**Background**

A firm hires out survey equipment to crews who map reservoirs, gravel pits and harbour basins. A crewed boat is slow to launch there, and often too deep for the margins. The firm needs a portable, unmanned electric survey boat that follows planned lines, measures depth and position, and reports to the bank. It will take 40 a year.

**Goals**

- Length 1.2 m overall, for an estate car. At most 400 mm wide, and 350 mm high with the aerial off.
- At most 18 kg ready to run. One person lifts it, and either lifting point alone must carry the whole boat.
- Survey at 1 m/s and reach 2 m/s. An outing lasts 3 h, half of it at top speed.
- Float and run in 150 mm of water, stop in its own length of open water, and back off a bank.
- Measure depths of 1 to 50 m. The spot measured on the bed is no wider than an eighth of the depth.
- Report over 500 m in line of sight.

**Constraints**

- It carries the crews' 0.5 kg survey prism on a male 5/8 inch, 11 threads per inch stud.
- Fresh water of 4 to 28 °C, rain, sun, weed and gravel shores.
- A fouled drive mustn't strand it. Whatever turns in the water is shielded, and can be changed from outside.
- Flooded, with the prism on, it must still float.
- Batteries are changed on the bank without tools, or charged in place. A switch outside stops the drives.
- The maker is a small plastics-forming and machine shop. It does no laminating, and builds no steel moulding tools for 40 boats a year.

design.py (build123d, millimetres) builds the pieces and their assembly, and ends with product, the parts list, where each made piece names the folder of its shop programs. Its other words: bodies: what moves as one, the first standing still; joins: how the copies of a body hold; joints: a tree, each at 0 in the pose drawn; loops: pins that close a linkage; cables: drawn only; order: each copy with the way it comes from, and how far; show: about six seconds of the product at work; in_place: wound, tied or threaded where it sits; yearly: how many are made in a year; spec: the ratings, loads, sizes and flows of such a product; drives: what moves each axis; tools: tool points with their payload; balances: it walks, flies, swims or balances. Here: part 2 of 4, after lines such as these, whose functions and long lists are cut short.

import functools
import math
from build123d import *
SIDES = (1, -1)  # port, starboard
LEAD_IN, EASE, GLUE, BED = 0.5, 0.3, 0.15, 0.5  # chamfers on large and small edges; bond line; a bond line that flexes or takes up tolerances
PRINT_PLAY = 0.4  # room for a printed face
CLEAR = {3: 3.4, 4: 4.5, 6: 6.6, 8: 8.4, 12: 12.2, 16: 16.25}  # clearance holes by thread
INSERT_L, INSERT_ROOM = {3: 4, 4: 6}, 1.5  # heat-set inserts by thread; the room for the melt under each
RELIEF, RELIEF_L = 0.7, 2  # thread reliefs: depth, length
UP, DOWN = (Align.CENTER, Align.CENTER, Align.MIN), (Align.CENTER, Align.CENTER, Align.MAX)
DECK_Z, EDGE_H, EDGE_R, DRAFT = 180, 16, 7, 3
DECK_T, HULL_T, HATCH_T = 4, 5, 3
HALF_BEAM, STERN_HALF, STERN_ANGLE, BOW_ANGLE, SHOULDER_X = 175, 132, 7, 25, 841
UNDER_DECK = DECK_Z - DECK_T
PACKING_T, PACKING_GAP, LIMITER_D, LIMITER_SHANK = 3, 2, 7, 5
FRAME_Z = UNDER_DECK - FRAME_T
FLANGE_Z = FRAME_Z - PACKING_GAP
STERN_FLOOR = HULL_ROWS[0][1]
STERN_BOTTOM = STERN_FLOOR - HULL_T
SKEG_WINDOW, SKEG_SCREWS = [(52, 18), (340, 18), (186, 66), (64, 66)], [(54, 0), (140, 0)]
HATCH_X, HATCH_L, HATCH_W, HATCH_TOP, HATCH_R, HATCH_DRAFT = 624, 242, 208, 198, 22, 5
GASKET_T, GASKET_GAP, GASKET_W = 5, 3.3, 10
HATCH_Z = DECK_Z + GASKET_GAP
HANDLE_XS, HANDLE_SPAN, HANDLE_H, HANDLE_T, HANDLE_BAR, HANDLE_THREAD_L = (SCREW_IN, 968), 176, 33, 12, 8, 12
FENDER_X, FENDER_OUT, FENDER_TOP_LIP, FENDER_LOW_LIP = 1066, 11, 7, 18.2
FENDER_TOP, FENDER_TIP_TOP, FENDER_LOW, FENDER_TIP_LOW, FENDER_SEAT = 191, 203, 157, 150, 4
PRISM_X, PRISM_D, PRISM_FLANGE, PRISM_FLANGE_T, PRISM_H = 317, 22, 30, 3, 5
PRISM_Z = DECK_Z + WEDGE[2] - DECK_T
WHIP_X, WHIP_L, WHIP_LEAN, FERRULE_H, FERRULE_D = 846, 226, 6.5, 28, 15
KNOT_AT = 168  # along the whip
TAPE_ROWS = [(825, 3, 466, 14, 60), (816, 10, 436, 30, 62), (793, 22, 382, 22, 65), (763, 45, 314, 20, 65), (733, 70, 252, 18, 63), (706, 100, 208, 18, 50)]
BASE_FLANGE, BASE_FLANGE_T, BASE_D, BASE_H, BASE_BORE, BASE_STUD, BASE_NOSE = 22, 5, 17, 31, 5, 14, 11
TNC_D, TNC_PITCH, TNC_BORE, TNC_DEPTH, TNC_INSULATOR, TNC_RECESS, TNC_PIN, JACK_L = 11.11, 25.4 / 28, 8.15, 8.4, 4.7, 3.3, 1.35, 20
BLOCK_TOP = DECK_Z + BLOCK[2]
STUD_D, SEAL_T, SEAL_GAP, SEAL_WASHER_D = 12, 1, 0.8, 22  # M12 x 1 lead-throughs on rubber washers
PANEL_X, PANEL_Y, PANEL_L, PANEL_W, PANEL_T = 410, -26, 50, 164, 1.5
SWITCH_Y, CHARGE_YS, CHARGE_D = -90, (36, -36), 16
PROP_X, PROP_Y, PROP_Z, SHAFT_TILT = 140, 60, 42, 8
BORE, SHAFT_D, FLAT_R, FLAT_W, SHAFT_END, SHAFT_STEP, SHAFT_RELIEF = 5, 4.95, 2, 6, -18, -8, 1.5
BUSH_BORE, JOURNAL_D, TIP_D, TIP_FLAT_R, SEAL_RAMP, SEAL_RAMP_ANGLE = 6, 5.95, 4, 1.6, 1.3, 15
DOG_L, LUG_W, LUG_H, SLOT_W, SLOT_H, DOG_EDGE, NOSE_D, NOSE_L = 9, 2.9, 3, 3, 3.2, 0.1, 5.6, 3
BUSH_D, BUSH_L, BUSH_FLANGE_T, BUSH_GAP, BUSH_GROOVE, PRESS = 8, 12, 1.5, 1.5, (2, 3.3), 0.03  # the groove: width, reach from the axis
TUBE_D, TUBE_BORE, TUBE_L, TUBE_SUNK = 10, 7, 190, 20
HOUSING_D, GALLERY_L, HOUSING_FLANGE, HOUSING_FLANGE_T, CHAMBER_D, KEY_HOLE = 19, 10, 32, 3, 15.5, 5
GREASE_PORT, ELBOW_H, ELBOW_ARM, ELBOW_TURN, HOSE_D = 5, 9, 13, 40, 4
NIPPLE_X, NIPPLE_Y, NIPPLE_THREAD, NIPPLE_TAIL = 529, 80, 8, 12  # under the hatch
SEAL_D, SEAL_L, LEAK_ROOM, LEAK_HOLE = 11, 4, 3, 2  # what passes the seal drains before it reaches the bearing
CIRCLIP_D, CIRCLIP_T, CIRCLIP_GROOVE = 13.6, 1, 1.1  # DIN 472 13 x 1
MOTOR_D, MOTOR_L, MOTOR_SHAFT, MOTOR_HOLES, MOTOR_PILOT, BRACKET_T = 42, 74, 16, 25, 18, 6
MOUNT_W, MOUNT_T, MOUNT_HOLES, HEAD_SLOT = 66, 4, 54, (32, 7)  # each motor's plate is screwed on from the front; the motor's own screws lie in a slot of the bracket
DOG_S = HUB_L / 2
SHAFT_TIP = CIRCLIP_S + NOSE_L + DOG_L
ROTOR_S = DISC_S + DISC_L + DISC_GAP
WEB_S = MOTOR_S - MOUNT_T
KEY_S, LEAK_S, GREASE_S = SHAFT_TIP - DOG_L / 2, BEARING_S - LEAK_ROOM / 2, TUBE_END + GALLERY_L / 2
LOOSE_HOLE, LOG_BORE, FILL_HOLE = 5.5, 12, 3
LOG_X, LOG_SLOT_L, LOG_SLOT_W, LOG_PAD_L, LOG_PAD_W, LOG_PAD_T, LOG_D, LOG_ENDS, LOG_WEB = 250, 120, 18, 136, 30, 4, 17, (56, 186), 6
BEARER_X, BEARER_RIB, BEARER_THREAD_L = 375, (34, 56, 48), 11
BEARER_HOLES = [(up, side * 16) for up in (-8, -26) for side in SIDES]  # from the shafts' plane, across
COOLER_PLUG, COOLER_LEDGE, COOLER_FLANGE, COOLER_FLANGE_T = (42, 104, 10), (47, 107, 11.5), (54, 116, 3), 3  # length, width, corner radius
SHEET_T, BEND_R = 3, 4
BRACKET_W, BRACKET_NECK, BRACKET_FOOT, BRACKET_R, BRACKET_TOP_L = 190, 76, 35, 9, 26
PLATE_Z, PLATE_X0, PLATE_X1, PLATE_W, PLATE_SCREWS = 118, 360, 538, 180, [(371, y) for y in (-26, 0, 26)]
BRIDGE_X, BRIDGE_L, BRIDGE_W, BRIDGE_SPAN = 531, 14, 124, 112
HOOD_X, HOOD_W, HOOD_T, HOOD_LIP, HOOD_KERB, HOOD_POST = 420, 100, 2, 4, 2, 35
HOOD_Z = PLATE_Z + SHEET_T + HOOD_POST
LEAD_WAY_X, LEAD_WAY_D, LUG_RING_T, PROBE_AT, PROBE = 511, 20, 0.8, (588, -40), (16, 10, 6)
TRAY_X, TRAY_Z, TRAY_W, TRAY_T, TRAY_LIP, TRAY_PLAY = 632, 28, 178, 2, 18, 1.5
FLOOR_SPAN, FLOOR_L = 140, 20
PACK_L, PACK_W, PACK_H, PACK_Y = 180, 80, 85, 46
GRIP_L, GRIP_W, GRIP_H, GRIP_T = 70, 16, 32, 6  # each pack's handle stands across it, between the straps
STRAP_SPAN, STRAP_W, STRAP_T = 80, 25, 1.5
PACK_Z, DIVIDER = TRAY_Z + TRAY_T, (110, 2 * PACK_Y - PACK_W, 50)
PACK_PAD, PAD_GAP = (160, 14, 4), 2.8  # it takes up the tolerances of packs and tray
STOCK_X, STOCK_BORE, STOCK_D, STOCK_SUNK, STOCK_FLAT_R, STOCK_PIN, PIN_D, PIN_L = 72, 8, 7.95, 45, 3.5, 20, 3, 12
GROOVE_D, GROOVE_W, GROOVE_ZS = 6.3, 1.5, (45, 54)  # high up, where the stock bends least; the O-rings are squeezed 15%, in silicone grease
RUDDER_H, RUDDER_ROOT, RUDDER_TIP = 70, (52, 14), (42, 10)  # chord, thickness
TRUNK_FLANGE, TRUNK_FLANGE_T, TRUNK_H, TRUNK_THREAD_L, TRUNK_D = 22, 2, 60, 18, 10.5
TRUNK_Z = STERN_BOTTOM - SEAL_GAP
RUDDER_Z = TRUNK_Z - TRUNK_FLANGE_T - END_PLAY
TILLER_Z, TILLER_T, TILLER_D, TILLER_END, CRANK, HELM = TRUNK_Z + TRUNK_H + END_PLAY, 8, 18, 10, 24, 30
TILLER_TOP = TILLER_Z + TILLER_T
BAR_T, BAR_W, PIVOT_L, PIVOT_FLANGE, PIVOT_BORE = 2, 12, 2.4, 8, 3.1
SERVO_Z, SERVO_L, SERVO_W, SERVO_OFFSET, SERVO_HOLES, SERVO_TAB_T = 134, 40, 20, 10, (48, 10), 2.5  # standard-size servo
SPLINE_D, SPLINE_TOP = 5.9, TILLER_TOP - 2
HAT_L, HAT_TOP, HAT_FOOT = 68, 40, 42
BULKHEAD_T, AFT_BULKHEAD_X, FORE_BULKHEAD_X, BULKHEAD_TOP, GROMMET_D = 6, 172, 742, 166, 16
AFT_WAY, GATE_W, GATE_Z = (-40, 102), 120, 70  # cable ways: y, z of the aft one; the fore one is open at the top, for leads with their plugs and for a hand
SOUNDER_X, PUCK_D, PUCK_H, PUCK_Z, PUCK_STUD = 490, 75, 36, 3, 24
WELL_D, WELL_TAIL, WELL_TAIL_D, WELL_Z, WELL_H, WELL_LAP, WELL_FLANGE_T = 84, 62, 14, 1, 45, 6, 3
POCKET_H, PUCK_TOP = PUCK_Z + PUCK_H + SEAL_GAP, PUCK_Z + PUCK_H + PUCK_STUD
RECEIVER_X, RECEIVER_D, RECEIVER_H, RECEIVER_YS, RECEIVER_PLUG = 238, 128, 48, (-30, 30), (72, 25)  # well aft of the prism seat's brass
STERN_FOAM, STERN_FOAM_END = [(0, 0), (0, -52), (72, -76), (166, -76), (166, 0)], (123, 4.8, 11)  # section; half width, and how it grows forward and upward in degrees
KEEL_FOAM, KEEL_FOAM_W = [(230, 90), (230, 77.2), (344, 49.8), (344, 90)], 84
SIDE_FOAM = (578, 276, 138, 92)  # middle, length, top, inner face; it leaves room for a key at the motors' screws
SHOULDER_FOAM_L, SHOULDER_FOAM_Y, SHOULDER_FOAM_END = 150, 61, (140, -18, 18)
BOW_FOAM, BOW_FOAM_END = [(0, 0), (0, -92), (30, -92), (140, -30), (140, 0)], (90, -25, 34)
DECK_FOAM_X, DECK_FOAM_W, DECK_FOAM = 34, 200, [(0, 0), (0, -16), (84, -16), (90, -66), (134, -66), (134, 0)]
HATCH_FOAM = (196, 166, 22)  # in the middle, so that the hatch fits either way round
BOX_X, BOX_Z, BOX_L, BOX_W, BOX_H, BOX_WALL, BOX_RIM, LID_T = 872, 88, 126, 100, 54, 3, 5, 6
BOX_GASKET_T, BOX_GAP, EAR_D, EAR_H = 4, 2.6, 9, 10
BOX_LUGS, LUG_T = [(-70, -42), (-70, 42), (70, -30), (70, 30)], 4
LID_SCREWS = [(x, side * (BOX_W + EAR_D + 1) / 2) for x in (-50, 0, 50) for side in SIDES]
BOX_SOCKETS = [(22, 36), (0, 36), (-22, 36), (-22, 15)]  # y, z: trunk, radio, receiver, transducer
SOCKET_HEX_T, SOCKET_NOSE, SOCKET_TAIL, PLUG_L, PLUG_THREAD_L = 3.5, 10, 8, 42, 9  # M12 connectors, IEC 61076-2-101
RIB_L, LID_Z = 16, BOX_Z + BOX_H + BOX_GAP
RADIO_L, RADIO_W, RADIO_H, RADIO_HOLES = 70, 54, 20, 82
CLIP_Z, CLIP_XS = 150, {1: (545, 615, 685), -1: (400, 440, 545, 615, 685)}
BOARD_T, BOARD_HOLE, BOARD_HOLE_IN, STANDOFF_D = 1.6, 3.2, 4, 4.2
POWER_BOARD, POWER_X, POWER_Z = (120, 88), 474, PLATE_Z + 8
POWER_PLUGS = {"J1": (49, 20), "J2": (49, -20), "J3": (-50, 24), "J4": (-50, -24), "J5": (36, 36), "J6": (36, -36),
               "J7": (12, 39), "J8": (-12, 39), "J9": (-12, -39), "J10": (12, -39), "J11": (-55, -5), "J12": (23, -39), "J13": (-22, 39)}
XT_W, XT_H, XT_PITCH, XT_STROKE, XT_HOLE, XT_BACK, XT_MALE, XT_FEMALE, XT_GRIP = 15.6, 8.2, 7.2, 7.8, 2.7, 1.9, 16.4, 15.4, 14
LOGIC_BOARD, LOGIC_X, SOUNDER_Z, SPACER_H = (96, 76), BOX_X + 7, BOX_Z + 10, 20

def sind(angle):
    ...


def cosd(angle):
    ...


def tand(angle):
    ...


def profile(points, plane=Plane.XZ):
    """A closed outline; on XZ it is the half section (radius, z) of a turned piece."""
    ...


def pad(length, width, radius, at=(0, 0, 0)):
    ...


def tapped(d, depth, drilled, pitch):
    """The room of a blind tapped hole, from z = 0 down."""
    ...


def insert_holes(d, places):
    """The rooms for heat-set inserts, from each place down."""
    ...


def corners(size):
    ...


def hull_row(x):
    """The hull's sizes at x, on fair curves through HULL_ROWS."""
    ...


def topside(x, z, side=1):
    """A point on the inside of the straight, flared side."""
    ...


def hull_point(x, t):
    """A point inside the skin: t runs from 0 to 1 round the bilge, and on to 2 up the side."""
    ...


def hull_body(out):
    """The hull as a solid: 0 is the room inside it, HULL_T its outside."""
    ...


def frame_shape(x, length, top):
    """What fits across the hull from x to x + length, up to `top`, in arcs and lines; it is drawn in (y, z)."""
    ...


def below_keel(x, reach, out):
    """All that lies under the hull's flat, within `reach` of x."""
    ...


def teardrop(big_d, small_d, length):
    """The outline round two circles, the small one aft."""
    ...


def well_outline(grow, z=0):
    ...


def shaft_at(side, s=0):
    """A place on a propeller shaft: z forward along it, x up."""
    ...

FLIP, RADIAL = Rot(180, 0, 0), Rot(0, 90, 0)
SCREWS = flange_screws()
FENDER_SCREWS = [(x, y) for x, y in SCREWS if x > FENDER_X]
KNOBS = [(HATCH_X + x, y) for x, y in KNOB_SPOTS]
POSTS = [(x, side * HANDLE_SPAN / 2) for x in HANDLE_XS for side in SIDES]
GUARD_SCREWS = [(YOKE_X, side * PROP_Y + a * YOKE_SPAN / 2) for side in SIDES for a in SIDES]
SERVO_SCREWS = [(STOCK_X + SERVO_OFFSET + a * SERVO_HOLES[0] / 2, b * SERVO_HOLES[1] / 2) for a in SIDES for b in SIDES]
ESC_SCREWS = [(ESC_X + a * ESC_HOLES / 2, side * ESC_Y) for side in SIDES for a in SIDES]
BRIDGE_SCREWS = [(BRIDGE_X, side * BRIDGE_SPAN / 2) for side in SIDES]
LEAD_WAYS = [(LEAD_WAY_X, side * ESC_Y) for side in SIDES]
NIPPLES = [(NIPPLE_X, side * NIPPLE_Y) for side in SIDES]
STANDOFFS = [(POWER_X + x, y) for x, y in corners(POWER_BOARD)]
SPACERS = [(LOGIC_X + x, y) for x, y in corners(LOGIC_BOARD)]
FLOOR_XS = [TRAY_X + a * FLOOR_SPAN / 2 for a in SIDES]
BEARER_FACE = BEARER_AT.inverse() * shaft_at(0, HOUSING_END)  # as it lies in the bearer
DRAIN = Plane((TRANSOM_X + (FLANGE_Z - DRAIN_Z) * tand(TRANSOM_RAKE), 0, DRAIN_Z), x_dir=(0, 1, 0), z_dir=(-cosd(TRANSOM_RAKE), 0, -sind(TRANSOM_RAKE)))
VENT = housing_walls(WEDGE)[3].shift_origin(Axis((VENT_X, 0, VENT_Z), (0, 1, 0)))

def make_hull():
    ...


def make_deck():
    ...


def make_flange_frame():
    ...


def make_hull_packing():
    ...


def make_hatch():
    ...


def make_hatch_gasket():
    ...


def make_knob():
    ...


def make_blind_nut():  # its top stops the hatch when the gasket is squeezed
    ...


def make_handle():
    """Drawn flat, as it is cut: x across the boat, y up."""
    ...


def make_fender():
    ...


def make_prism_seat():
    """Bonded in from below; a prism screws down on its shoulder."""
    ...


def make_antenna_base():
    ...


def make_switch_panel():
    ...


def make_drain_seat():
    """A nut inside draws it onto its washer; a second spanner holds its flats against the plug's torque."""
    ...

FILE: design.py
def make_shaft_log():
    """Put in from above, it fills the slot in the run; its sleeve and web carry the stern tube almost to the bush."""
    under, (aft, fore) = functools.partial(below_keel, LOG_X, 80), LOG_ENDS
    with BuildPart(mode=Mode.PRIVATE) as strut:
        with BuildSketch(Plane((LOG_X + LOG_WEB, 0, 0))):
            SlotOverall(LOG_SLOT_L - 4 * LOG_WEB, LOG_WEB)
        extrude(amount=DECK_Z)
        split(bisect_by=Plane(shaft_at(0) * RADIAL))
        add(under(HULL_T / 2), mode=Mode.INTERSECT)
    with BuildPart(mode=Mode.PRIVATE) as stopper:
        extrude(log_stopper(), DECK_Z)
        add(under(HULL_T), mode=Mode.SUBTRACT)
        add(under(-LOG_PAD_T / 2), mode=Mode.INTERSECT)
    with BuildPart() as log:
        extrude(pad(LOG_PAD_L, LOG_PAD_W, 6, (LOG_X, 0, 0)), DECK_Z)
        add(under(-LOG_PAD_T), mode=Mode.INTERSECT)
        add(under(-GLUE), mode=Mode.SUBTRACT)
        for feature in (stopper.part, strut.part, log_sleeve()):
            add(feature)
        with Locations(shaft_at(0, fore)):
            Hole(LOG_BORE / 2, fore)
        with Locations(shaft_at(0, (aft + fore) / 2) * RADIAL):
            Cylinder(FILL_HOLE / 2, 2 * LOG_D, align=UP, mode=Mode.SUBTRACT)
    return log.part


def log_stopper():
    with BuildSketch(Plane((LOG_X, 0, -HULL_T)), mode=Mode.PRIVATE) as sketch:
        SlotOverall(LOG_SLOT_L - 2 * PRINT_PLAY, LOG_SLOT_W - 2 * PRINT_PLAY)
    return sketch.sketch


def log_sleeve():
    """Its underside lies in the slot, or else on the hull's inside."""
    aft, fore = LOG_ENDS
    with BuildPart(mode=Mode.PRIVATE) as skin:
        add(below_keel(LOG_X, 80, -GLUE))
        extrude(log_stopper(), DECK_Z, mode=Mode.SUBTRACT)
    with BuildPart(mode=Mode.PRIVATE) as sleeve:
        with Locations(shaft_at(0, aft)):
            Cylinder(LOG_D / 2, fore - aft, align=UP)
        chamfer(sleeve.edges().filter_by(GeomType.CIRCLE), 1)
        add(skin.part, mode=Mode.SUBTRACT)
    return sleeve.part


# ---------------------------------------------------------------- bent aluminium

def legs(form):
    """form: (flat lengths, angles between them, thickness, inner radius, width, the leg that lies flat). The place of each leg's underside."""
    lengths, angles, t, r, _, base = form
    places = [Pos()]
    for length, angle in zip(lengths, angles):
        centre = Pos(length, 0, r + t if angle > 0 else -r)
        places.append(places[-1] * centre * Rot(0, -angle, 0) * Pos(0, 0, -centre.position.Z))
    return [places[base].inverse() * place for place in places]


def bent_section(form):
    lengths, _, t, *_ = form
    spot = lambda place, x, z: ((place * Pos(x, 0, z)).position.X, (place * Pos(x, 0, z)).position.Z)
    places = legs(form)
    with BuildSketch(Plane.XZ, mode=Mode.PRIVATE) as sketch:
        with BuildLine():
            for z in (0, t):
                flats = [Line(spot(place, 0, z), spot(place, length, z)) for place, length in zip(places, lengths)]
                for a, b in zip(flats, flats[1:]):
                    TangentArc(a @ 1, b @ 0, tangent=a % 1)
            for place, x in ((places[0], 0), (places[-1], lengths[-1])):
                Line(spot(place, x, 0), spot(place, x, t))
        make_face()
    return sketch.sketch


BRACKET_BEND = 90 - SHAFT_TILT
BRACKET_AT = shaft_at(0, WEB_S) * Pos(-BRACKET_FOOT, 0) * FLIP
BRACKET_WEB = (PLATE_Z - BRACKET_AT.position.Z - (BRACKET_R + BRACKET_T) * (1 - cosd(BRACKET_BEND))) / sind(BRACKET_BEND)
BRACKET = ((BRACKET_WEB, BRACKET_TOP_L), (BRACKET_BEND,), BRACKET_T, BRACKET_R, BRACKET_NECK, 0)
HOUSING_SCREWS, MOUNT_SCREWS = ([shaft_at(side, WEB_S) * Pos(a * up / 2, a * across / 2) for side in SIDES for a in SIDES] for up, across in ((MOTOR_HOLES, 0), (0, MOUNT_HOLES)))
BRACKET_TAPS = {3: HOUSING_SCREWS, 4: MOUNT_SCREWS + [Pos(x, y, PLATE_Z) for x, y in PLATE_SCREWS]}
HAT_WALL = SERVO_Z - STERN_FLOOR - 2 * (BEND_R + SHEET_T)
HAT = ((HAT_FOOT, HAT_WALL, HAT_TOP, HAT_WALL, HAT_FOOT), (90, -90, -90, 90), SHEET_T, BEND_R, HAT_L, 2)
HAT_AT = Pos(STOCK_X + SERVO_OFFSET, -HAT_TOP / 2, SERVO_Z - SHEET_T) * Rot(0, 0, 90)
TRAY_BASE, TRAY_MIDDLE = PACK_L + PAD_GAP - 2 * TRAY_T, PACK_L / 2 - TRAY_T
TRAY = ((TRAY_LIP, TRAY_BASE, TRAY_LIP), (90, 90), TRAY_T, TRAY_T, TRAY_W, 1)
TRAY_AT = Pos(TRAY_X - TRAY_MIDDLE, 0, TRAY_Z)


def make_motor_bracket():
    """Bearer and seal housings lie on one face of its flat web, so no bend aims a shaft; the bent tongue carries only the heat plate. All lie in thermal paste."""
    own, high = BRACKET_AT.inverse(), BRACKET_FOOT + MOTOR_D / 2
    with BuildPart() as bracket:
        extrude(bent_section(BRACKET), BRACKET_NECK / 2, both=True)
        extrude(pad(high, BRACKET_W, 6, (high / 2, 0, 0)), BRACKET_T)
        with BuildSketch(Plane((BRACKET_FOOT, 0, 0))):
            with Locations(*BEARER_HOLES):
                Circle(LOOSE_HOLE / 2)
            with GridLocations(0, 2 * PROP_Y, 1, 2):
                Circle(MOTOR_PILOT / 2 + GLUE)
                SlotOverall(*HEAD_SLOT, rotation=90)
        extrude(amount=BRACKET_T, mode=Mode.SUBTRACT)
        for d, places in BRACKET_TAPS.items():
            with Locations(*[own * place for place in places]):
                Hole(d / 2, BRACKET_T)
    return bracket.part


def make_heat_plate():
    with BuildPart() as plate:
        with BuildSketch():
            add(pad(PLATE_X1 - PLATE_X0, PLATE_W, 6, ((PLATE_X0 + PLATE_X1) / 2, 0, 0)))
            for spots, d in ((PLATE_SCREWS + BRIDGE_SCREWS, CLEAR[4]), (ESC_SCREWS, 3), (STANDOFFS, STANDOFF_D), (LEAD_WAYS, LEAD_WAY_D), (NIPPLES, CLEAR[NIPPLE_THREAD])):
                with Locations(*spots):
                    Circle(d / 2, mode=Mode.SUBTRACT)
        extrude(amount=SHEET_T)
    return plate.part


def make_servo_bracket():
    """The nuts of the rudder trunks clamp its feet; the play in its holes sets the servo in line with the stocks."""
    own = HAT_AT.inverse()
    with BuildPart() as bracket:
        extrude(bent_section(HAT), HAT_L / 2, both=True)
        extrude(pad(SERVO_W + 1, SERVO_L + 1, 1, (HAT_TOP / 2, 0, 0)), SHEET_T, mode=Mode.SUBTRACT)
        with Locations(*[own * Pos(x, y, SERVO_Z) for x, y in SERVO_SCREWS]):
            Hole(3 / 2, SHEET_T)
        with Locations(*[own * Pos(STOCK_X, side * PROP_Y, STERN_FLOOR + SHEET_T) for side in SIDES]):
            Hole((STUD_D + 0.5) / 2, SHEET_T)
    return bracket.part


def make_battery_tray():
    """Its screws stand in slots, which take up where the floors were bonded."""
    with BuildPart() as tray:
        extrude(bent_section(TRAY), TRAY_W / 2, both=True)
        with BuildSketch(Plane((TRAY_MIDDLE, 0, 0))):
            with GridLocations(FLOOR_SPAN, 0, 2, 1):
                SlotCenterToCenter(2 * TRAY_PLAY, CLEAR[4])
            with GridLocations(STRAP_SPAN, 2 * (PACK_Y + PACK_W / 2 + 5), 2, 2):
                RectangleRounded(STRAP_W + 2, 10, 1)
        extrude(amount=TRAY_T, mode=Mode.SUBTRACT)
    return tray.part


# ---------------------------------------------------------------- steering

def foil(chord, thick, z):
    """A symmetric section that is thickest at the stock."""
    with BuildSketch(Plane.XY.offset(z), mode=Mode.PRIVATE) as sketch:
        with BuildLine():
            EllipticalCenterArc((0, 0), 0.28 * chord, thick / 2, start_angle=-90, arc_size=180)
            for side in SIDES:
                TangentArc((0, side * thick / 2), (-0.72 * chord, side * 0.6), tangent=(-1, 0))
            Line((-0.72 * chord, 0.6), (-0.72 * chord, -0.6))
        make_face()
    return sketch.sketch


def make_rudder():
    """Reamed for its stock and pin. With the pin driven out it slides off downward, from outside."""
    with BuildPart() as rudder:
        loft([foil(*RUDDER_ROOT, 0), foil(*RUDDER_TIP, -RUDDER_H)])
        Hole(STOCK_BORE / 2, STOCK_SUNK)
        with Locations(Pos(0, 0, -STOCK_PIN) * Rot(90, 0, 0)):
            Cylinder(PIN_D / 2, 2 * RUDDER_ROOT[1], mode=Mode.SUBTRACT)
    return rudder.part


def make_rudder_stock():
    top = TILLER_TOP - RUDDER_Z
    with BuildPart() as stock:
        with Locations((0, 0, top)):
            Cylinder(STOCK_D / 2, top + STOCK_SUNK - 1, align=DOWN)
        chamfer(stock.edges().filter_by(GeomType.CIRCLE), LEAD_IN)
        for z in GROOVE_ZS:
            revolve(profile([(GROOVE_D / 2, z), (STOCK_D, z), (STOCK_D, z + GROOVE_W), (GROOVE_D / 2, z + GROOVE_W)]), Axis.Z, mode=Mode.SUBTRACT)
        with Locations((STOCK_FLAT_R + 1, 0, top - TILLER_T / 2)):
            Box(2, STOCK_BORE, FLAT_W, mode=Mode.SUBTRACT)
        with Locations(Pos(0, 0, -STOCK_PIN) * Rot(90, 0, 0)):
            Cylinder((PIN_D - PRESS) / 2, 2 * STOCK_D, mode=Mode.SUBTRACT)
    return stock.part


def make_rudder_trunk():
    """Its top stands above the waterline."""
    bore, stud, neck, flange = STOCK_BORE / 2, STUD_D / 2, TRUNK_D / 2, TRUNK_FLANGE / 2
    with BuildPart() as trunk:
        revolve(profile([(bore + LEAD_IN, -TRUNK_FLANGE_T), (flange - LEAD_IN, -TRUNK_FLANGE_T), (flange, LEAD_IN - TRUNK_FLANGE_T), (flange, 0),
                         (stud - RELIEF, 0), (stud - RELIEF, RELIEF_L), (stud, RELIEF_L), (stud, TRUNK_THREAD_L - 1), (neck, TRUNK_THREAD_L), (neck, TRUNK_H - EASE),
                         (neck - EASE, TRUNK_H), (bore + EASE, TRUNK_H), (bore, TRUNK_H - EASE), (bore, LEAD_IN - TRUNK_FLANGE_T)]), Axis.Z)
    return trunk.part


def make_tiller():
    with BuildPart() as tiller:
        extrude(teardrop(TILLER_D, TILLER_END, CRANK), TILLER_T, dir=(0, 0, 1))
        Hole(STOCK_BORE / 2)
        chamfer(tiller.edges().filter_by(GeomType.CIRCLE).filter_by(lambda edge: edge.is_closed), EASE)
        with Locations((-CRANK, 0)):
            Hole(3 / 2)
        with Locations(Plane.YZ.shift_origin((0, 0, TILLER_T / 2))):
            Cylinder(4 / 2, TILLER_D, align=UP, mode=Mode.SUBTRACT)
    return tiller.part


def make_tie_bar():
    with BuildPart() as bar:
        with BuildSketch():
            SlotCenterToCenter(2 * PROP_Y, BAR_W, rotation=90)
            with GridLocations(0, PROP_Y, 1, 3):
                Circle(BORE / 2, mode=Mode.SUBTRACT)
        extrude(amount=BAR_T)
    return bar.part


def make_pivot_bush():
    with BuildPart() as bush:
        Cylinder(SHAFT_D / 2, PIVOT_L, align=UP)
        with Locations((0, 0, PIVOT_L)):
            Cylinder(PIVOT_FLANGE / 2, 1, align=UP)
        Hole(PIVOT_BORE / 2)
    return bush.part


# ---------------------------------------------------------------- inside the hull

def bulkhead(x, way):
    """Drawn flat, as it is cut: x across the boat, y up. The notch in the keel lets bilge water run to the drain."""
    with BuildPart() as wall:
        with BuildSketch():
            add(frame_shape(x, BULKHEAD_T, BULKHEAD_TOP))
            add(way, mode=Mode.SUBTRACT)
            with Locations((0, hull_row(x)[0])):
                Circle(8, mode=Mode.SUBTRACT)
        extrude(amount=BULKHEAD_T)
    return wall.part


def make_aft_bulkhead():
    return bulkhead(AFT_BULKHEAD_X, Pos(*AFT_WAY) * Circle(GROMMET_D / 2))


def make_fore_bulkhead():
    return bulkhead(FORE_BULKHEAD_X, pad(GATE_W, 2 * (BULKHEAD_TOP - GATE_Z), 20, (0, BULKHEAD_TOP, 0)))


def cross_floor(x, length, top, windows, width=2 * HALF_BEAM):
    """A rib across the hull's bottom; bilge water runs through its windows."""
    with BuildPart(mode=Mode.PRIVATE) as rib:
        with Locations((x, 0, top)):
            Box(length, width, top, align=DOWN)
        add(hull_body(-GLUE), mode=Mode.INTERSECT)
        with BuildSketch(Plane.YZ.offset(x)):
            for y, z, wide, high in windows:
                with Locations((y, z)):
                    RectangleRounded(wide, high, 4)
        extrude(amount=length, both=True, mode=Mode.SUBTRACT)
    return rib.part


def make_motor_bearer():
    """Its ledge sets its height on the hull's formed inside, and the thickness of the bed under its flange. The rib's fore face is square to the shafts."""
    with BuildPart() as bearer:
        extrude(pad(*COOLER_PLUG), HULL_T + BED)
        extrude(pad(*COOLER_LEDGE, (0, 0, HULL_T + GLUE)), BED)
        extrude(pad(*COOLER_FLANGE, (0, 0, HULL_T + BED)), COOLER_FLANGE_T)
        with Locations(((COOLER_FLANGE[0] - BEARER_RIB[0]) / 2, 0, HULL_T + BED)):
            Box(*BEARER_RIB[:2], BEARER_RIB[2] - HULL_T - BED, align=UP)
        split(bisect_by=Plane(BEARER_FACE), keep=Keep.BOTTOM)
        with Locations(*[BEARER_FACE * Pos(*spot) for spot in BEARER_HOLES]):
            add(tapped(4, BEARER_THREAD_L, BEARER_THREAD_L + 3, 0.7), mode=Mode.SUBTRACT)
    return bearer.part


def make_plate_bridge():
    """It straddles the transducer well and carries the fore end of the heat plate."""
    with BuildPart() as bridge:
        add(cross_floor(BRIDGE_X, BRIDGE_L, PLATE_Z, [(0, 50, 84, 112)], BRIDGE_W))
        add(insert_holes(4, [(x, y, PLATE_Z) for x, y in BRIDGE_SCREWS]), mode=Mode.SUBTRACT)
    return bridge.part


def make_drip_hood():
    """A roof over the power board; a kerb guards its aft edge. With two thumb screws out it slides forward off its posts, and leaves by the hatch."""
    length, middle, top = PLATE_X1 - HOOD_X, (PLATE_X1 + HOOD_X) / 2, HOOD_Z + HOOD_LIP
    with BuildPart() as hood:
        extrude(pad(length, HOOD_W, HOOD_T, (middle, 0, HOOD_Z)), HOOD_LIP)
        extrude(pad(BRIDGE_L, BRIDGE_SPAN + BRIDGE_L, HOOD_T, (BRIDGE_X, 0, HOOD_Z)), HOOD_LIP)
        with Locations((middle - HOOD_T, 0, top - HOOD_T)):
            Box(length, HOOD_W - 2 * HOOD_T, HOOD_LIP, align=DOWN, mode=Mode.SUBTRACT)
        with Locations((HOOD_X + HOOD_T / 2, 0, top)):
            Box(HOOD_T, HOOD_W - 2 * HOOD_T, HOOD_KERB, align=UP)
        with Locations(*BRIDGE_SCREWS):
            Hole(CLEAR[4] / 2)
    return hood.part


def make_tray_floor():
    with BuildPart() as floor:
        add(cross_floor(TRAY_X, FLOOR_L, TRAY_Z, [(side * 30, 9, 30, 26) for side in SIDES]))
        add(insert_holes(4, [(TRAY_X, 0, TRAY_Z)]), mode=Mode.SUBTRACT)
    return floor.part


def make_box_cradle():
    with BuildPart() as cradle:
        add(cross_floor(BOX_X + BOX_LUGS[0][0], RIB_L, BOX_Z, [(0, 40, 96, 64)]))
        add(cross_floor(BOX_X + BOX_LUGS[2][0], RIB_L, BOX_Z, [(0, 57, 24, 26)]))
        with Locations(*[(BOX_X, side * BOX_LUGS[3][1], BOX_Z) for side in SIDES]):
            Box(2 * BOX_LUGS[2][0], 10, 8, align=DOWN)
        add(insert_holes(4, [(BOX_X + x, y, BOX_Z) for x, y in BOX_LUGS]), mode=Mode.SUBTRACT)
    return cradle.part


def make_transducer_well():
    """It holds the transducer's face level and off the gravel. Flush with the keel ahead, it stands out of the run aft and tapers into the skeg."""
    under = functools.partial(below_keel, SOUNDER_X, 80)
    with BuildPart(mode=Mode.PRIVATE) as flange:
        extrude(well_outline(WELL_LAP), WELL_H, dir=(0, 0, 1))
        add(under(-GLUE), mode=Mode.SUBTRACT)
    with BuildPart() as well:
        extrude(well_outline(-PRINT_PLAY, WELL_Z), WELL_H - 2 * WELL_Z, dir=(0, 0, 1))
        chamfer(well.faces().sort_by(Axis.Z)[0].edges(), LEAD_IN)
        add(flange.part)
        add(under(-GLUE - WELL_FLANGE_T), mode=Mode.INTERSECT)
        with Locations((SOUNDER_X, 0, WELL_H)):
            Cylinder(WELL_D / 2 - PRINT_PLAY - 0.1, WELL_H - 2 * WELL_Z, align=DOWN)
            Hole((STUD_D + 2 * PRINT_PLAY) / 2)
        with Locations((SOUNDER_X, 0, POCKET_H)):
            Cylinder(PUCK_D / 2 + PRINT_PLAY, POCKET_H, align=DOWN, mode=Mode.SUBTRACT)
    return well.part

def side_foam_section():
    x, _, high, inner = SIDE_FOAM
    skin = [(p.Y - GLUE, p.Z) for p in (*[hull_point(x, t) for t in (0.65, 0.82, 1)], topside(x, high))]
    return [(inner, skin[0][1]), *skin, (inner, high)]


def shoulder_foam_section():
    return [(0, 0), (0, BOX_Z - BULKHEAD_TOP), (SHOULDER_FOAM_L, BOX_Z - BULKHEAD_TOP), (SHOULDER_FOAM_L, 0)]


def flared_foam(section, end, sides=SIDES):
    """A block across the boat, its ends cut to the hull's sides; its origin is at the top of its aft face. With one side only, it begins beside the box."""
    half, forward, upward = end
    with BuildPart() as foam:
        extrude(profile(section), HALF_BEAM, both=True)
        for side in SIDES:
            cut = Plane((0, side * half, 0), z_dir=(-tand(forward), side, -tand(upward))) if side in sides else Plane((0, -side * SHOULDER_FOAM_Y, 0), z_dir=(0, side, 0))
            split(bisect_by=cut, keep=Keep.BOTTOM)
    return foam.part


def make_stern_foam():
    return flared_foam(STERN_FOAM, STERN_FOAM_END)


def make_port_foam():
    return flared_foam(shoulder_foam_section(), SHOULDER_FOAM_END, [1])


def make_starboard_foam():
    return flared_foam(shoulder_foam_section(), SHOULDER_FOAM_END, [-1])


def make_bow_foam():
    return flared_foam(BOW_FOAM, BOW_FOAM_END)


def make_keel_foam():
    """It lies between the stern tubes."""
    with BuildPart() as foam:
        extrude(profile(KEEL_FOAM), KEEL_FOAM_W / 2, both=True)
    return foam.part


def make_side_foam():
    with BuildPart() as foam:
        extrude(profile(side_foam_section(), Plane.YZ), SIDE_FOAM[1] / 2, both=True)
    return foam.part


def make_deck_foam():
    """It hangs over the steering gear, and lifts off with the deck."""
    with BuildPart() as foam:
        extrude(profile(DECK_FOAM), DECK_FOAM_W / 2, both=True)
    return foam.part


def make_hatch_foam():
    with BuildPart() as foam:
        Box(*HATCH_FOAM, align=DOWN)
    return foam.part


def make_pack_divider():
    with BuildPart() as divider:
        Box(*DIVIDER, align=UP)
    return divider.part


def make_pack_pad():
    with BuildPart() as sponge:
        extrude(pad(*PACK_PAD[:2], 2), PACK_PAD[2])
    return sponge.part


def box_rim():
    with BuildSketch(mode=Mode.PRIVATE) as sketch:
        RectangleRounded(BOX_L, BOX_W, 6)
        Rectangle(BOX_L - 2 * BOX_RIM, BOX_W - 2 * BOX_RIM, mode=Mode.SUBTRACT)
    return sketch.sketch


def box_ears():
    """They carry the lid's screws outside the gasket."""
    with BuildSketch(mode=Mode.PRIVATE) as sketch:
        with Locations(*LID_SCREWS):
            Circle(EAR_D / 2)
        with Locations(*[(x, y - math.copysign(3, y)) for x, y in LID_SCREWS]):
            Rectangle(EAR_D, 6)
    return sketch.sketch


def make_electronics_box():
    bosses = [(x - BOX_X, y, SOUNDER_Z - BOX_Z) for x, y in SPACERS]
    with BuildPart() as box:
        extrude(pad(BOX_L, BOX_W, 6), BOX_H)
        extrude(pad(BOX_L - 2 * BOX_WALL, BOX_W - 2 * BOX_WALL, 3, (0, 0, BOX_WALL)), BOX_H, mode=Mode.SUBTRACT)
        extrude(Pos(0, 0, BOX_H) * box_rim(), -8)
        extrude(Pos(0, 0, BOX_H) * box_ears(), -EAR_H)
        with Locations(*[(x, y, BOX_H) for x, y in LID_SCREWS]):
            Cylinder(EAR_D / 2, BOX_GAP, align=UP)  # the lid stops on these
        with Locations(*bosses):
            Cylinder(4, SOUNDER_Z - BOX_Z - 1, align=DOWN)
        with BuildSketch():
            with Locations(*BOX_LUGS):
                RectangleRounded(RIB_L, 14, 3)
                Circle(CLEAR[4] / 2, mode=Mode.SUBTRACT)
        extrude(amount=LUG_T)
        add(insert_holes(3, bosses + [(x, y, BOX_H + BOX_GAP) for x, y in LID_SCREWS]), mode=Mode.SUBTRACT)
        with Locations(*[Pos(-BOX_L / 2, y, z) * Rot(0, -90, 0) for y, z in BOX_SOCKETS]):
            Hole(CLEAR[12] / 2, BOX_WALL)
    return box.part


def make_box_gasket():
    with BuildPart() as gasket:
        extrude(box_rim(), BOX_GASKET_T)
    return gasket.part


def make_box_lid():
    spots = [(side * RADIO_HOLES / 2, 0, LID_T) for side in SIDES]
    with BuildPart() as lid:
        extrude(pad(BOX_L, BOX_W, 6) + box_ears(), LID_T)
        chamfer(lid.faces().sort_by(Axis.Z)[-1].edges(), LEAD_IN)
        with Locations(*spots):
            Cylinder(EAR_D / 2, LID_T + 2, align=DOWN)
        add(insert_holes(3, spots), mode=Mode.SUBTRACT)
        with Locations(*LID_SCREWS):
            Hole(CLEAR[3] / 2)
    return lid.part


def board(size, sockets=()):
    with BuildPart() as laminate:
        with BuildSketch():
            Rectangle(*size)
            with Locations(*corners(size)):
                Circle(BOARD_HOLE / 2, mode=Mode.SUBTRACT)
            for socket in sockets:
                with Locations(socket), GridLocations(0, XT_PITCH, 1, 2):
                    Circle(XT_HOLE / 2, mode=Mode.SUBTRACT)
        extrude(amount=BOARD_T)
    return laminate.part


def make_power_board():
    return board(POWER_BOARD, [POWER_PLUGS[reference] for reference in ("J1", "J2", "J3", "J4")])


def make_control_board():
    return board(LOGIC_BOARD)


def make_sounder_board():
    return board(LOGIC_BOARD)


# ---------------------------------------------------------------- bought parts

def ring(bore, outside, high):
    with BuildPart() as part:
        Cylinder(outside / 2, high, align=UP)
        Hole(bore / 2)
    return part.part


def screw(d, length, head, high, dome=0):
    with BuildPart() as part:
        Cylinder(head / 2, high, align=UP)
        if dome:
            chamfer(part.edges().sort_by(Axis.Z)[-1], dome)
        Cylinder(d / 2, length, align=DOWN)
    return part.part


def button_screw(d, length):
    return screw(d, length, 1.9 * d, 0.55 * d, 0.4 * d)


def cap_screw(d, length):
    return screw(d, length, 1.5 * d + 1, d)


def countersunk_screw(d, length):
    with BuildPart() as part:
        revolve(profile([(0, 0), (1.12 * d, 0), (d / 2, -0.62 * d), (d / 2, -length), (0, -length)]), Axis.Z)
    return part.part


def set_screw(d, length):
    with BuildPart() as part:
        Cylinder(d / 2, length, align=DOWN)
        chamfer(part.edges().sort_by(Axis.Z)[0], 0.45)
    return part.part


def nut(d, flats, high):
    with BuildPart() as part:
        with BuildSketch():
            RegularPolygon(flats / 2, 6, major_radius=False)
            Circle(d / 2, mode=Mode.SUBTRACT)
        extrude(amount=high)
    return part.part


def insert(d):
    with BuildPart() as part:
        Cylinder((d + 1) / 2, INSERT_L[d], align=DOWN)
        Hole(d / 2)
    return part.part


def hexagon_with_stud(flats, high, d, length, bore=0, depth=None):
    """A drain plug, spacer, vent or socket: a hexagon on z = 0, its thread below."""
    with BuildPart() as part:
        with BuildSketch():
            RegularPolygon(flats / 2, 6, major_radius=False)
        extrude(amount=high)
        Cylinder(d / 2, length, align=DOWN)
        if bore:
            with Locations((0, 0, high)):
                Hole(bore / 2, depth)
    return part.part


def make_flange_insert():
    """Its head is z = 0, and hangs under the frame."""
    with BuildPart() as part:
        Cylinder(LIMITER_D / 2, PACKING_GAP, align=UP)
        Cylinder(5 / 2, PACKING_GAP + LIMITER_SHANK, align=UP)
        Hole(4 / 2)
    return part.part


def make_vent():
    """Air passes the membrane under its cap, by the holes in its rim."""
    with BuildPart() as vent:
        add(hexagon_with_stud(17, 3, STUD_D, 12))
        Cylinder(8, 7, align=UP)
        chamfer(vent.edges().sort_by(Axis.Z)[-1], 1)
        with Locations((0, 0, 3)):
            Cylinder(3, 15, align=DOWN, mode=Mode.SUBTRACT)
        with Locations(*[Pos(0, 0, 4.5) * Rot(0, 0, turn) * Rot(90, 0, 0) for turn in (0, 90)]):
            Cylinder(1, 20, mode=Mode.SUBTRACT)
    return vent.part


def make_circlip():
    with BuildPart() as clip:
        with BuildSketch():
            Circle(CIRCLIP_D / 2)
            with Locations((0.3, 0)):
                Circle(CIRCLIP_D / 2 - 1.5, mode=Mode.SUBTRACT)
            with Locations((4.9, 2.2), (4.9, -2.2)):
                Circle(1.35)
                Circle(0.75, mode=Mode.SUBTRACT)
            with Locations((CIRCLIP_D / 2, 0)):
                Rectangle(6, 2, mode=Mode.SUBTRACT)
        extrude(amount=CIRCLIP_T)
    return clip.part


def make_bracket_thermistor():
    """A ring lug with the bead in its barrel."""
    with BuildPart() as lug:
        with BuildSketch():
            Circle(4)
            Rectangle(10, 4, align=(Align.MIN, Align.CENTER))
            Circle(4.3 / 2, mode=Mode.SUBTRACT)
        extrude(amount=LUG_RING_T)
        with Locations((12, 0, 0)):
            Box(10, 4, 4, align=UP)
    return lug.part


def make_water_probe():
    """Its two pins stick out level from one end, low down in the bilge."""
    with BuildPart() as probe:
        extrude(pad(*PROBE[:2], 2), PROBE[2])
        with Locations(*[Pos(-PROBE[0] / 2, side * 2.5, 1.5) * Rot(0, 90, 0) for side in SIDES]):
            Cylinder(0.75, 8)
    return probe.part


def make_antenna_jack():
    """The mouth of the base is z = 0."""
    with BuildPart() as jack:
        with Locations((0, 0, -TNC_DEPTH)):
            Cylinder(BASE_BORE / 2 - 0.05, JACK_L - TNC_DEPTH, align=DOWN)
            Cylinder(TNC_INSULATOR / 2, TNC_DEPTH - TNC_RECESS, align=UP)
        Hole(TNC_PIN / 2, TNC_DEPTH)
    return jack.part


def make_box_socket():
    with BuildPart() as socket:
        add(hexagon_with_stud(15, SOCKET_HEX_T, STUD_D, SOCKET_TAIL))
        Cylinder(STUD_D / 2, SOCKET_HEX_T + SOCKET_NOSE, align=UP)
        with Locations((0, 0, SOCKET_HEX_T + SOCKET_NOSE)):
            Hole(4.2, 7)
    return socket.part


def make_lead_plug():
    """The mouth of its nut is z = 0."""
    with BuildPart() as plug_body:
        revolve(profile([(STUD_D / 2, 0), (7.5, 0), (7.5, 13), (6.5, 13), (6.5, 15), (7.2, 15), (6.5, 32), (4.5, 34), (4, PLUG_L), (0, PLUG_L), (0, PLUG_THREAD_L), (STUD_D / 2, PLUG_THREAD_L)]), Axis.Z)
    return plug_body.part


def make_log_filler():
    """Injected through the log's fill hole until it shows at both ends."""
    return ring(TUBE_D + 0.04, LOG_BORE - 0.04, LOG_ENDS[1] - LOG_ENDS[0])


def make_grease_elbow():
    """Its arm points along +x."""
    with BuildPart() as elbow:
        add(hexagon_with_stud(8, 3, GREASE_PORT, 4.5))
        Cylinder(3.8, ELBOW_H + 4, align=UP)
        with Locations(Plane.YZ.shift_origin((0, 0, ELBOW_H))):
            Cylinder(3.5, ELBOW_ARM, align=UP)
            Cylinder(1, ELBOW_ARM, align=UP, mode=Mode.SUBTRACT)
        with Locations((0, 0, ELBOW_H + 1.5)):
            Cylinder(1.2, 2 * ELBOW_H, align=DOWN, mode=Mode.SUBTRACT)
    return elbow.part


def make_grease_nipple():
    """A Luer lock of ISO 80369-7 with its cap on; the hose is pushed into its tail. It takes a 10 ml syringe and no grease gun, which would drive the lip seal out."""
    with BuildPart() as nipple:
        add(hexagon_with_stud(11, 4, NIPPLE_THREAD, NIPPLE_TAIL))
        revolve(profile([(0, 4), (3.3, 4), (3.3, 8), (5, 8), (5, 17), (4, 18), (0, 18)]), Axis.Z)
        with Locations((0, 0, 2)):
            Cylinder(HOSE_D / 2, 2 * NIPPLE_TAIL, align=DOWN, mode=Mode.SUBTRACT)
    return nipple.part


def xt60(male, length, key, pins=False):
    """It lies on z = 0 and mates along +x, up to x = 0; two bevelled corners on the side `key` mark its minus. The male half has the shroud."""
    def section(inset):
        y, low, high = XT_W / 2 - inset, inset, XT_H - inset
        return profile([(key * a, z) for a, z in ((-y, low), (y - 2, low), (y, low + 2), (y, high - 2), (y - 2, high), (-y, high))], Plane.YZ)

    with BuildPart() as half:
        extrude(Pos(-length, 0) * section(0), length - (0 if male else XT_STROKE), dir=(1, 0, 0))
        extrude(section(1 if male else 1 - PRESS / 2), XT_STROKE, dir=(-1, 0, 0), mode=Mode.SUBTRACT if male else Mode.ADD)
        if pins:
            with Locations(*[(XT_BACK - length, side * XT_PITCH / 2) for side in SIDES]):
                Cylinder(XT_HOLE / 2 - 0.1, BOARD_T + 1, align=DOWN)
    return half.part


def make_rudder_pin():
    with BuildPart() as pin:
        Cylinder(PIN_D / 2, PIN_L, align=UP)
    return pin.part


def make_stock_o_ring():
    with BuildPart() as o_ring:
        Torus(GROOVE_D / 2 + 0.5, 0.5)
    return o_ring.part


def make_lip_seal():
    """Its open side, toward the water, is z = 0; the lip is drawn free."""
    rim = SEAL_D / 2
    with BuildPart() as seal:
        revolve(profile([(rim, 0), (rim, SEAL_L), (3.2, SEAL_L), (3.2, 2.8), (2.8, 1.2), (3.2, 0.5), (3.9, 0.5), (4, 2.8), (4.6, 2.8), (4.6, 0)]), Axis.Z)
    return seal.part


def grommet(d, wall):
    hole = d / 2
    with BuildPart() as part:
        revolve(profile([(hole - 2, -2), (hole + 2.5, -2), (hole + 2.5, 0), (hole, 0), (hole, wall), (hole + 0.6, wall), (hole - 0.5, wall + 2), (hole - 2, wall + 2)]), Axis.Z)
    return part.part


def make_cable_clip():
    with BuildPart() as clip:
        extrude(pad(16, 22, 2), 1.5)
        with BuildSketch(Plane.YZ):
            with Locations((0, 5.5)):
                RectangleRounded(16, 10, 3)
                RectangleRounded(13, 7, 2, mode=Mode.SUBTRACT)
        extrude(amount=4, both=True)
    return clip.part


def make_motor_stator():
    with BuildPart() as stator:
        Cylinder(MOTOR_D / 2, MOTOR_L, align=UP)
        chamfer(stator.edges().filter_by(GeomType.CIRCLE), 1.5)
        for z in range(14, MOTOR_L - 12, 6):
            revolve(profile([(MOTOR_D / 2 - 1.5, z), (MOTOR_D, z), (MOTOR_D, z + 2.5), (MOTOR_D / 2 - 1.5, z + 2.5)]), Axis.Z, mode=Mode.SUBTRACT)
        Cylinder(MOTOR_PILOT / 2 - 0.025, 2, align=DOWN)
        with Locations((0, 0, 8)):
            Cylinder(9, MOTOR_L - 16, align=UP, mode=Mode.SUBTRACT)
        Cylinder(BORE / 2 + 0.05, 2 * (MOTOR_L - 3), mode=Mode.SUBTRACT)
        with Locations(*[(0, side * MOTOR_HOLES / 2) for side in SIDES]):
            Cylinder(3 / 2, 7, align=UP, mode=Mode.SUBTRACT)
    return stator.part


def make_motor_rotor():
    with BuildPart() as rotor:
        with Locations((0, 0, -MOTOR_SHAFT)):
            Cylinder(BORE / 2, MOTOR_SHAFT + MOTOR_L - 4, align=UP)
        with Locations((0, 0, 8.1)):
            Cylinder(8.5, MOTOR_L - 16.2, align=UP)
        with Locations((FLAT_R + 1, 0, -MOTOR_SHAFT)):
            Box(2, BORE, DOG_L + 2, align=UP, mode=Mode.SUBTRACT)
    return rotor.part


def cased_unit(length, width, high, holes, fins=0):
    """A case with an ear for an M3 screw at each end."""
    with BuildPart() as case:
        extrude(pad(length, width, 3), high)
        with BuildSketch():
            SlotCenterToCenter(holes, 10)
            with GridLocations(holes, 0, 2, 1):
                Circle(CLEAR[3] / 2, mode=Mode.SUBTRACT)
        extrude(amount=3)
        if fins:
            with Locations(*[(0, 4 * (k - (fins - 1) / 2), high) for k in range(fins)]):
                Box(length - 10, 2, 4, align=DOWN, mode=Mode.SUBTRACT)
    return case.part


def make_servo_case():
    """Its origin lies on the output's axis, under the mounting tabs."""
    with BuildPart() as case:
        extrude(pad(SERVO_L, SERVO_W, 1.5, (SERVO_OFFSET, 0, -27)), 37)
        extrude(pad(SERVO_HOLES[0] + 7, SERVO_W - 1, 1.5, (SERVO_OFFSET, 0, 0)), SERVO_TAB_T)
        Cylinder(6.5, 11.5, align=UP)
        with Locations(*[(x - STOCK_X, y, SERVO_TAB_T) for x, y in SERVO_SCREWS]):
            Hole(CLEAR[3] / 2, SERVO_TAB_T)
        with Locations((0, 0, 11.5)):
            Hole(3, 8)
    return case.part


def make_servo_output():
    """The 25-tooth spline; its end is z = 0."""
    with BuildPart() as output:
        Cylinder(SPLINE_D / 2, SPLINE_TOP - SERVO_Z - 3.6, align=DOWN)
        Hole(3 / 2, 6)
    return output.part


def make_servo_horn():
    with BuildPart() as horn:
        extrude(teardrop(13, 8, CRANK), 4, dir=(0, 0, -1))
        Cylinder(6, TILLER_TOP - SERVO_Z - 11.7, align=DOWN)
        Hole(CLEAR[3] / 2)
        with Locations((0, 0, SPLINE_TOP - TILLER_TOP)):
            Cylinder(SPLINE_D / 2, 6, align=DOWN, mode=Mode.SUBTRACT)
        with Locations((-CRANK, 0)):
            Hole(3 / 2)
    return horn.part


def make_battery():
    with BuildPart() as pack:
        Box(PACK_L, PACK_W, PACK_H, align=UP)
        fillet(pack.edges(), 4)
        with Locations((22 - PACK_L / 2, 0, PACK_H)):
            Box(16, 20, 12, align=UP)
        with BuildSketch(Plane.YZ.shift_origin((0, 0, PACK_H))):
            RectangleRounded(GRIP_L, 2 * GRIP_H, GRIP_T + 4)
            RectangleRounded(GRIP_L - 2 * GRIP_T, 2 * (GRIP_H - GRIP_T), 4, mode=Mode.SUBTRACT)
        extrude(amount=GRIP_W / 2, both=True)
    return pack.part


def make_strap():
    wide, high = 2 * PACK_Y + PACK_W, TRAY_T + PACK_H
    with BuildPart() as strap:
        with BuildSketch(Plane.YZ):
            with Locations((0, high / 2)):
                RectangleRounded(wide + 2 * STRAP_T, high + 2 * STRAP_T, STRAP_T)
                Rectangle(wide, high, mode=Mode.SUBTRACT)
        extrude(amount=STRAP_W / 2, both=True)
        extrude(pad(STRAP_W + 6, 24, 3, (0, 0, high + STRAP_T)), 4)
    return strap.part


def make_transducer():
    """The end of its stud is an M12 socket."""
    with BuildPart() as puck:
        Cylinder(PUCK_D / 2, PUCK_H, align=UP)
        chamfer(puck.edges().filter_by(GeomType.CIRCLE), 1)
        Cylinder(STUD_D / 2, PUCK_H + PUCK_STUD, align=UP)
    return puck.part


def make_receiver():
    with BuildPart() as receiver:
        revolve(profile([(0, 0), (RECEIVER_D / 2 - 14, 0), (RECEIVER_D / 2, 18), (RECEIVER_D / 2, 32), (RECEIVER_D / 2 - 26, RECEIVER_H), (0, RECEIVER_H)]), Axis.Z)
        fillet(receiver.edges().sort_by(Axis.Z)[-1], 30)
        with Locations(Plane.YZ.shift_origin((0, 0, RECEIVER_PLUG[1]))):
            Cylinder(6, RECEIVER_PLUG[0], align=UP)
        with Locations(*[(0, y) for y in RECEIVER_YS]):
            Cylinder(4 / 2, 8, align=UP, mode=Mode.SUBTRACT)
    return receiver.part


def make_main_switch():
    """Its origin lies on the deck's underside."""
    with BuildPart() as switch:
        Box(28, 16, 16, align=DOWN)
        Cylinder(STUD_D / 2, 11, align=UP)
        Cylinder(2.5, 31, align=UP)
        fillet(switch.edges().sort_by(Axis.Z)[-1], 1.5)
    return switch.part


def make_switch_boot():
    """It seals round the lever, whose tip stands free."""
    with BuildPart() as boot:
        add(nut(STUD_D, 16, 6))
        revolve(profile([(6, 6), (7, 6), (6.5, 9), (4.5, 12), (2.5, 12), (2.5, 8), (5, 6)]), Axis.Z)
    return boot.part


def make_charge_socket():
    with BuildPart() as socket:
        revolve(profile([(0, -20), (6, -20), (6, -15), (CHARGE_D / 2, -15), (CHARGE_D / 2, 0), (11, 0), (11, 3), (9, 3), (9, 6),
                         (11, 6), (11, 16), (9, 19), (0, 19)]), Axis.Z)
    return socket.part


def make_whip_ferrule():
    """It is the TNC plug: its nut seals on the jack's mouth as its outer contact reaches the reference plane."""
    mouth = BASE_NOSE - LEAD_IN
    with BuildPart() as ferrule:
        Cylinder(FERRULE_D / 2, FERRULE_H, align=UP)
        chamfer(ferrule.edges().sort_by(Axis.Z)[-1], 2)
        Cylinder(TNC_D / 2, mouth, align=UP, mode=Mode.SUBTRACT)
        with Locations((0, 0, mouth)):
            Cylinder((TNC_BORE - 0.1) / 2, TNC_DEPTH, align=DOWN)
        Cylinder(BASE_BORE / 2, mouth - TNC_RECESS + 0.2, align=UP, mode=Mode.SUBTRACT)
        with Locations((0, 0, mouth)):
            Cylinder(TNC_PIN / 2, TNC_DEPTH - 1, align=DOWN)
    return ferrule.part


WHIP_RAKE = Pos(0, 0, 6) * Rot(0, -WHIP_LEAN, 0)
FERRULE_AT = Pos(WHIP_X, 0, BLOCK_TOP + SEAL_GAP + BASE_H + LEAD_IN)
ROD_AT = FERRULE_AT * Pos(0, 0, FERRULE_H)


def make_whip():
    with BuildPart(mode=Mode.PRIVATE) as rod:
        revolve(profile([(0, 0), (2, 0), (2, 42), (3.2, 44), (3.2, 52), (2, 54), (2, WHIP_L - 10), (2.8, WHIP_L - 8), (2.8, WHIP_L - 1), (2, WHIP_L), (0, WHIP_L)]), Axis.Z)
    with BuildPart() as whip:
        Cone(4.5, 2.8, 9, align=UP)
        add(WHIP_RAKE * rod.part)
    return whip.part


def make_marker_tape():
    """A ribbon, wound round the whip and knotted, with a loop."""
    strips = [Plane((x, y, z), x_dir=(0, 1, 0), z_dir=(cosd(slope), 0, sind(slope))) * pad(0.6, wide, 0.2) for x, y, z, wide, slope in TAPE_ROWS]
    with BuildPart() as tape:
        loft(strips)
        with Locations(ROD_AT * WHIP_RAKE * Pos(0, 0, KNOT_AT)):
            Cylinder(4, 16)
            with Locations(Pos(10, 0, -3) * Rot(90, 0, 0)):
                Cylinder(8, 12)
                Cylinder(7, 12, mode=Mode.SUBTRACT)
            Cylinder(2, 80, mode=Mode.SUBTRACT)
    return tape.part


def clip_at(x, side):
    """A place on the hull's side: x along the cable, z inboard."""
    here = topside(x, CLIP_Z, side)
    along, rise = topside(x + 1, CLIP_Z, side) - topside(x - 1, CLIP_Z, side), topside(x, CLIP_Z + 1, side) - here
    return Plane(here, x_dir=along, z_dir=along.cross(rise) * side).location * Pos(0, 0, GLUE)


def across(x):
    """The place of a flat piece that stands across the boat, with its aft face at x."""
    return Plane.YZ.offset(x).location


DOGS = [place for side in SIDES for place in (shaft_at(side, DOG_S), shaft_at(side, ROTOR_S) * Rot(0, 0, -90))]  # on the propeller's shaft, on the motor's
HUBS = [shaft_at(side, SHAFT_TIP) * FLIP for side in SIDES]
HUB_SCREWS, TIP_SCREWS = ([hub * Pos(flat + 5, 0, DOG_L / 2) * RADIAL for hub in hubs] for hubs, flat in ((DOGS, FLAT_R), (HUBS, TIP_FLAT_R)))
STOCKS = [Pos(STOCK_X, side * PROP_Y) for side in SIDES]
PIVOTS = [(STOCK_X - CRANK, y) for y in (PROP_Y, 0, -PROP_Y)]
SEALED = [*[stock * Pos(0, 0, TRUNK_Z + SEAL_GAP / 2) for stock in STOCKS], Pos(SOUNDER_X, 0, POCKET_H - SEAL_GAP / 2), Pos(WHIP_X, 0, BLOCK_TOP + SEAL_GAP / 2), VENT.offset(SEAL_GAP / 2).location,
          DRAIN.offset(SEAL_GAP / 2).location]
STUD_NUTS = [*[stock * Pos(0, 0, STERN_FLOOR + SHEET_T) for stock in STOCKS], Pos(SOUNDER_X, 0, WELL_H), Pos(WHIP_X, 0, BLOCK_TOP - DECK_T) * FLIP, VENT.offset(-DECK_T).location * FLIP,
             DRAIN.offset(-HULL_T).location * FLIP]
M4_INSERTS = [*[Pos(x, y, STERN_FLOOR) * FLIP for x, y in GUARD_SCREWS], *[(x, y, STERN_BOTTOM) for x, y in SKEG_SCREWS],
              *[(x, 0, TRAY_Z) for x in FLOOR_XS], *[(BOX_X + x, y, BOX_Z) for x, y in BOX_LUGS], *[(x, y, PLATE_Z) for x, y in BRIDGE_SCREWS]]
M3_INSERTS = [*[(x, y, SOUNDER_Z) for x, y in SPACERS], *[(BOX_X + x, y, LID_Z) for x, y in LID_SCREWS],
              *[(BOX_X + side * RADIO_HOLES / 2, 0, LID_Z + LID_T) for side in SIDES]]
PANEL_TOP, PLATE_TOP, JACK_TOP = DECK_Z + PANEL_T, PLATE_Z + SHEET_T, BLOCK_TOP + SEAL_GAP + BASE_H + BASE_NOSE
SOCKETS = [Pos(BOX_X - BOX_L / 2, y, BOX_Z + z) * Rot(0, -90, 0) for y, z in BOX_SOCKETS]
PLUGS = [*[place * Pos(0, 0, SOCKET_HEX_T + SOCKET_NOSE - PLUG_THREAD_L) for place in SOCKETS], Pos(SOUNDER_X, 0, PUCK_TOP - PLUG_THREAD_L)]
ELBOWS = [shaft_at(side, GREASE_S) * Pos(HOUSING_D / 2, 0) * RADIAL * Rot(0, 0, 180 + side * ELBOW_TURN) for side in SIDES]
# The mouths of the power board's lying sockets: the packs' face the hatch, the controllers' aft
PACK_MOUTHS, ESC_MOUTHS = ([Pos(POWER_X + POWER_PLUGS[reference][0], POWER_PLUGS[reference][1], POWER_Z + BOARD_T) * turn * Pos(reach, 0) for reference in references]
                           for references, turn, reach in ((("J1", "J2"), Pos(), XT_MALE), (("J3", "J4"), Rot(0, 0, 180), XT_FEMALE)))
MATED = Pos(-XT_STROKE, 0, XT_H) * Rot(0, 180, 0)

if __name__ == "__main__":
    def copies(piece, places):
        return [(place if isinstance(place, Location) else Location(place)) * piece for place in places]

    def at_height(spots, z):
        return [Pos(x, y, z) for x, y in spots]

    def on_shafts(s, turn=Pos()):
        return [shaft_at(side, s) * turn for side in SIDES]

    def on_stocks(z):
        return [stock * Pos(0, 0, z) for stock in STOCKS]

    # Packing, gaskets, pad and sealing washers are drawn at their free thickness, into the faces that squeeze them.
    assembly = Compound(children=[
        Location((0, 0, 0)) * make_hull(),  # Hull-1
        Location((0, 0, 0)) * make_deck(),  # Deck-1
        Location((0, 0, FRAME_Z)) * make_flange_frame(),  # Flange frame-1
        Location((0, 0, FLANGE_Z - (PACKING_T - PACKING_GAP) / 2)) * make_hull_packing(),  # Hull packing-1
        *copies(make_flange_insert(), at_height(SCREWS, FLANGE_Z)),  # Flange insert
        *copies(button_screw(4, 10), [Pos(x, y, FLANGE_Z - HULL_T) * FLIP for x, y in SCREWS if x < FENDER_X]),  # Flange screw
        Location((0, 0, 0)) * make_fender(),  # Fender-1
        *copies(button_screw(4, 14), [Pos(x, y, FLANGE_Z - HULL_T - FENDER_SEAT) * FLIP for x, y in FENDER_SCREWS]),  # Fender screw
        Location((0, 0, 0)) * make_hatch(),  # Hatch-1
        Location((HATCH_X, 0, HATCH_Z - GASKET_T)) * make_hatch_gasket(),  # Hatch gasket-1
        Location((HATCH_X, 0, HATCH_TOP - HATCH_T)) * make_hatch_foam(),  # Hatch foam-1
        *copies(make_knob(), at_height(KNOBS, HATCH_Z + HATCH_T)),  # Knob
        *copies(make_blind_nut(), at_height(KNOBS, UNDER_DECK)),  # Blind nut
        *copies(make_handle(), [Pos(0, 0, DECK_Z) * across(x - HANDLE_T / 2) for x in HANDLE_XS]),  # Handle
        *copies(countersunk_screw(4, 20), [Pos(x, y, FRAME_Z) * FLIP for x, y in POSTS]),  # Handle screw
        Location((PRISM_X, 0, PRISM_Z)) * make_prism_seat(),  # Prism seat-1
        Location((WHIP_X, 0, BLOCK_TOP + SEAL_GAP)) * make_antenna_base(),  # Antenna base-1
        Location((WHIP_X, 0, JACK_TOP)) * make_antenna_jack(),  # Antenna jack-1
        FERRULE_AT * make_whip_ferrule(),  # Whip ferrule-1
        ROD_AT * make_whip(),  # Whip-1
        Location((0, 0, 0)) * make_marker_tape(),  # Marker tape-1
        Location((PANEL_X, PANEL_Y, DECK_Z)) * make_switch_panel(),  # Switch panel-1
        Location((PANEL_X, SWITCH_Y, UNDER_DECK)) * make_main_switch(),  # Main switch-1
        Location((PANEL_X, SWITCH_Y, PANEL_TOP)) * make_switch_boot(),  # Switch boot-1
        *copies(make_charge_socket(), [(PANEL_X, y, PANEL_TOP + SEAL_GAP) for y in CHARGE_YS]),  # Charge socket
        *copies(ring(CHARGE_D, SEAL_WASHER_D, SEAL_T), [(PANEL_X, y, PANEL_TOP - (SEAL_T - SEAL_GAP) / 2) for y in CHARGE_YS]),  # Socket washer
        *copies(nut(CHARGE_D, 19, 4), [Pos(PANEL_X, y, UNDER_DECK) * FLIP for y in CHARGE_YS]),  # Socket nut
        VENT.offset(SEAL_GAP).location * make_vent(),  # Vent-1
        *copies(ring(STUD_D, SEAL_WASHER_D, SEAL_T), [place * Pos(0, 0, -SEAL_T / 2) for place in SEALED]),  # Sealing washer
        *copies(nut(STUD_D, 18, 6), STUD_NUTS),  # Stud nut
        Location((RECEIVER_X, 0, UNDER_DECK)) * make_receiver(),  # Satellite receiver-1
        *copies(button_screw(4, 12), [Pos(RECEIVER_X, y, FRAME_Z) * FLIP for y in RECEIVER_YS]),  # Receiver screw

        DRAIN.offset(SEAL_GAP).location * make_drain_seat(),  # Drain seat-1
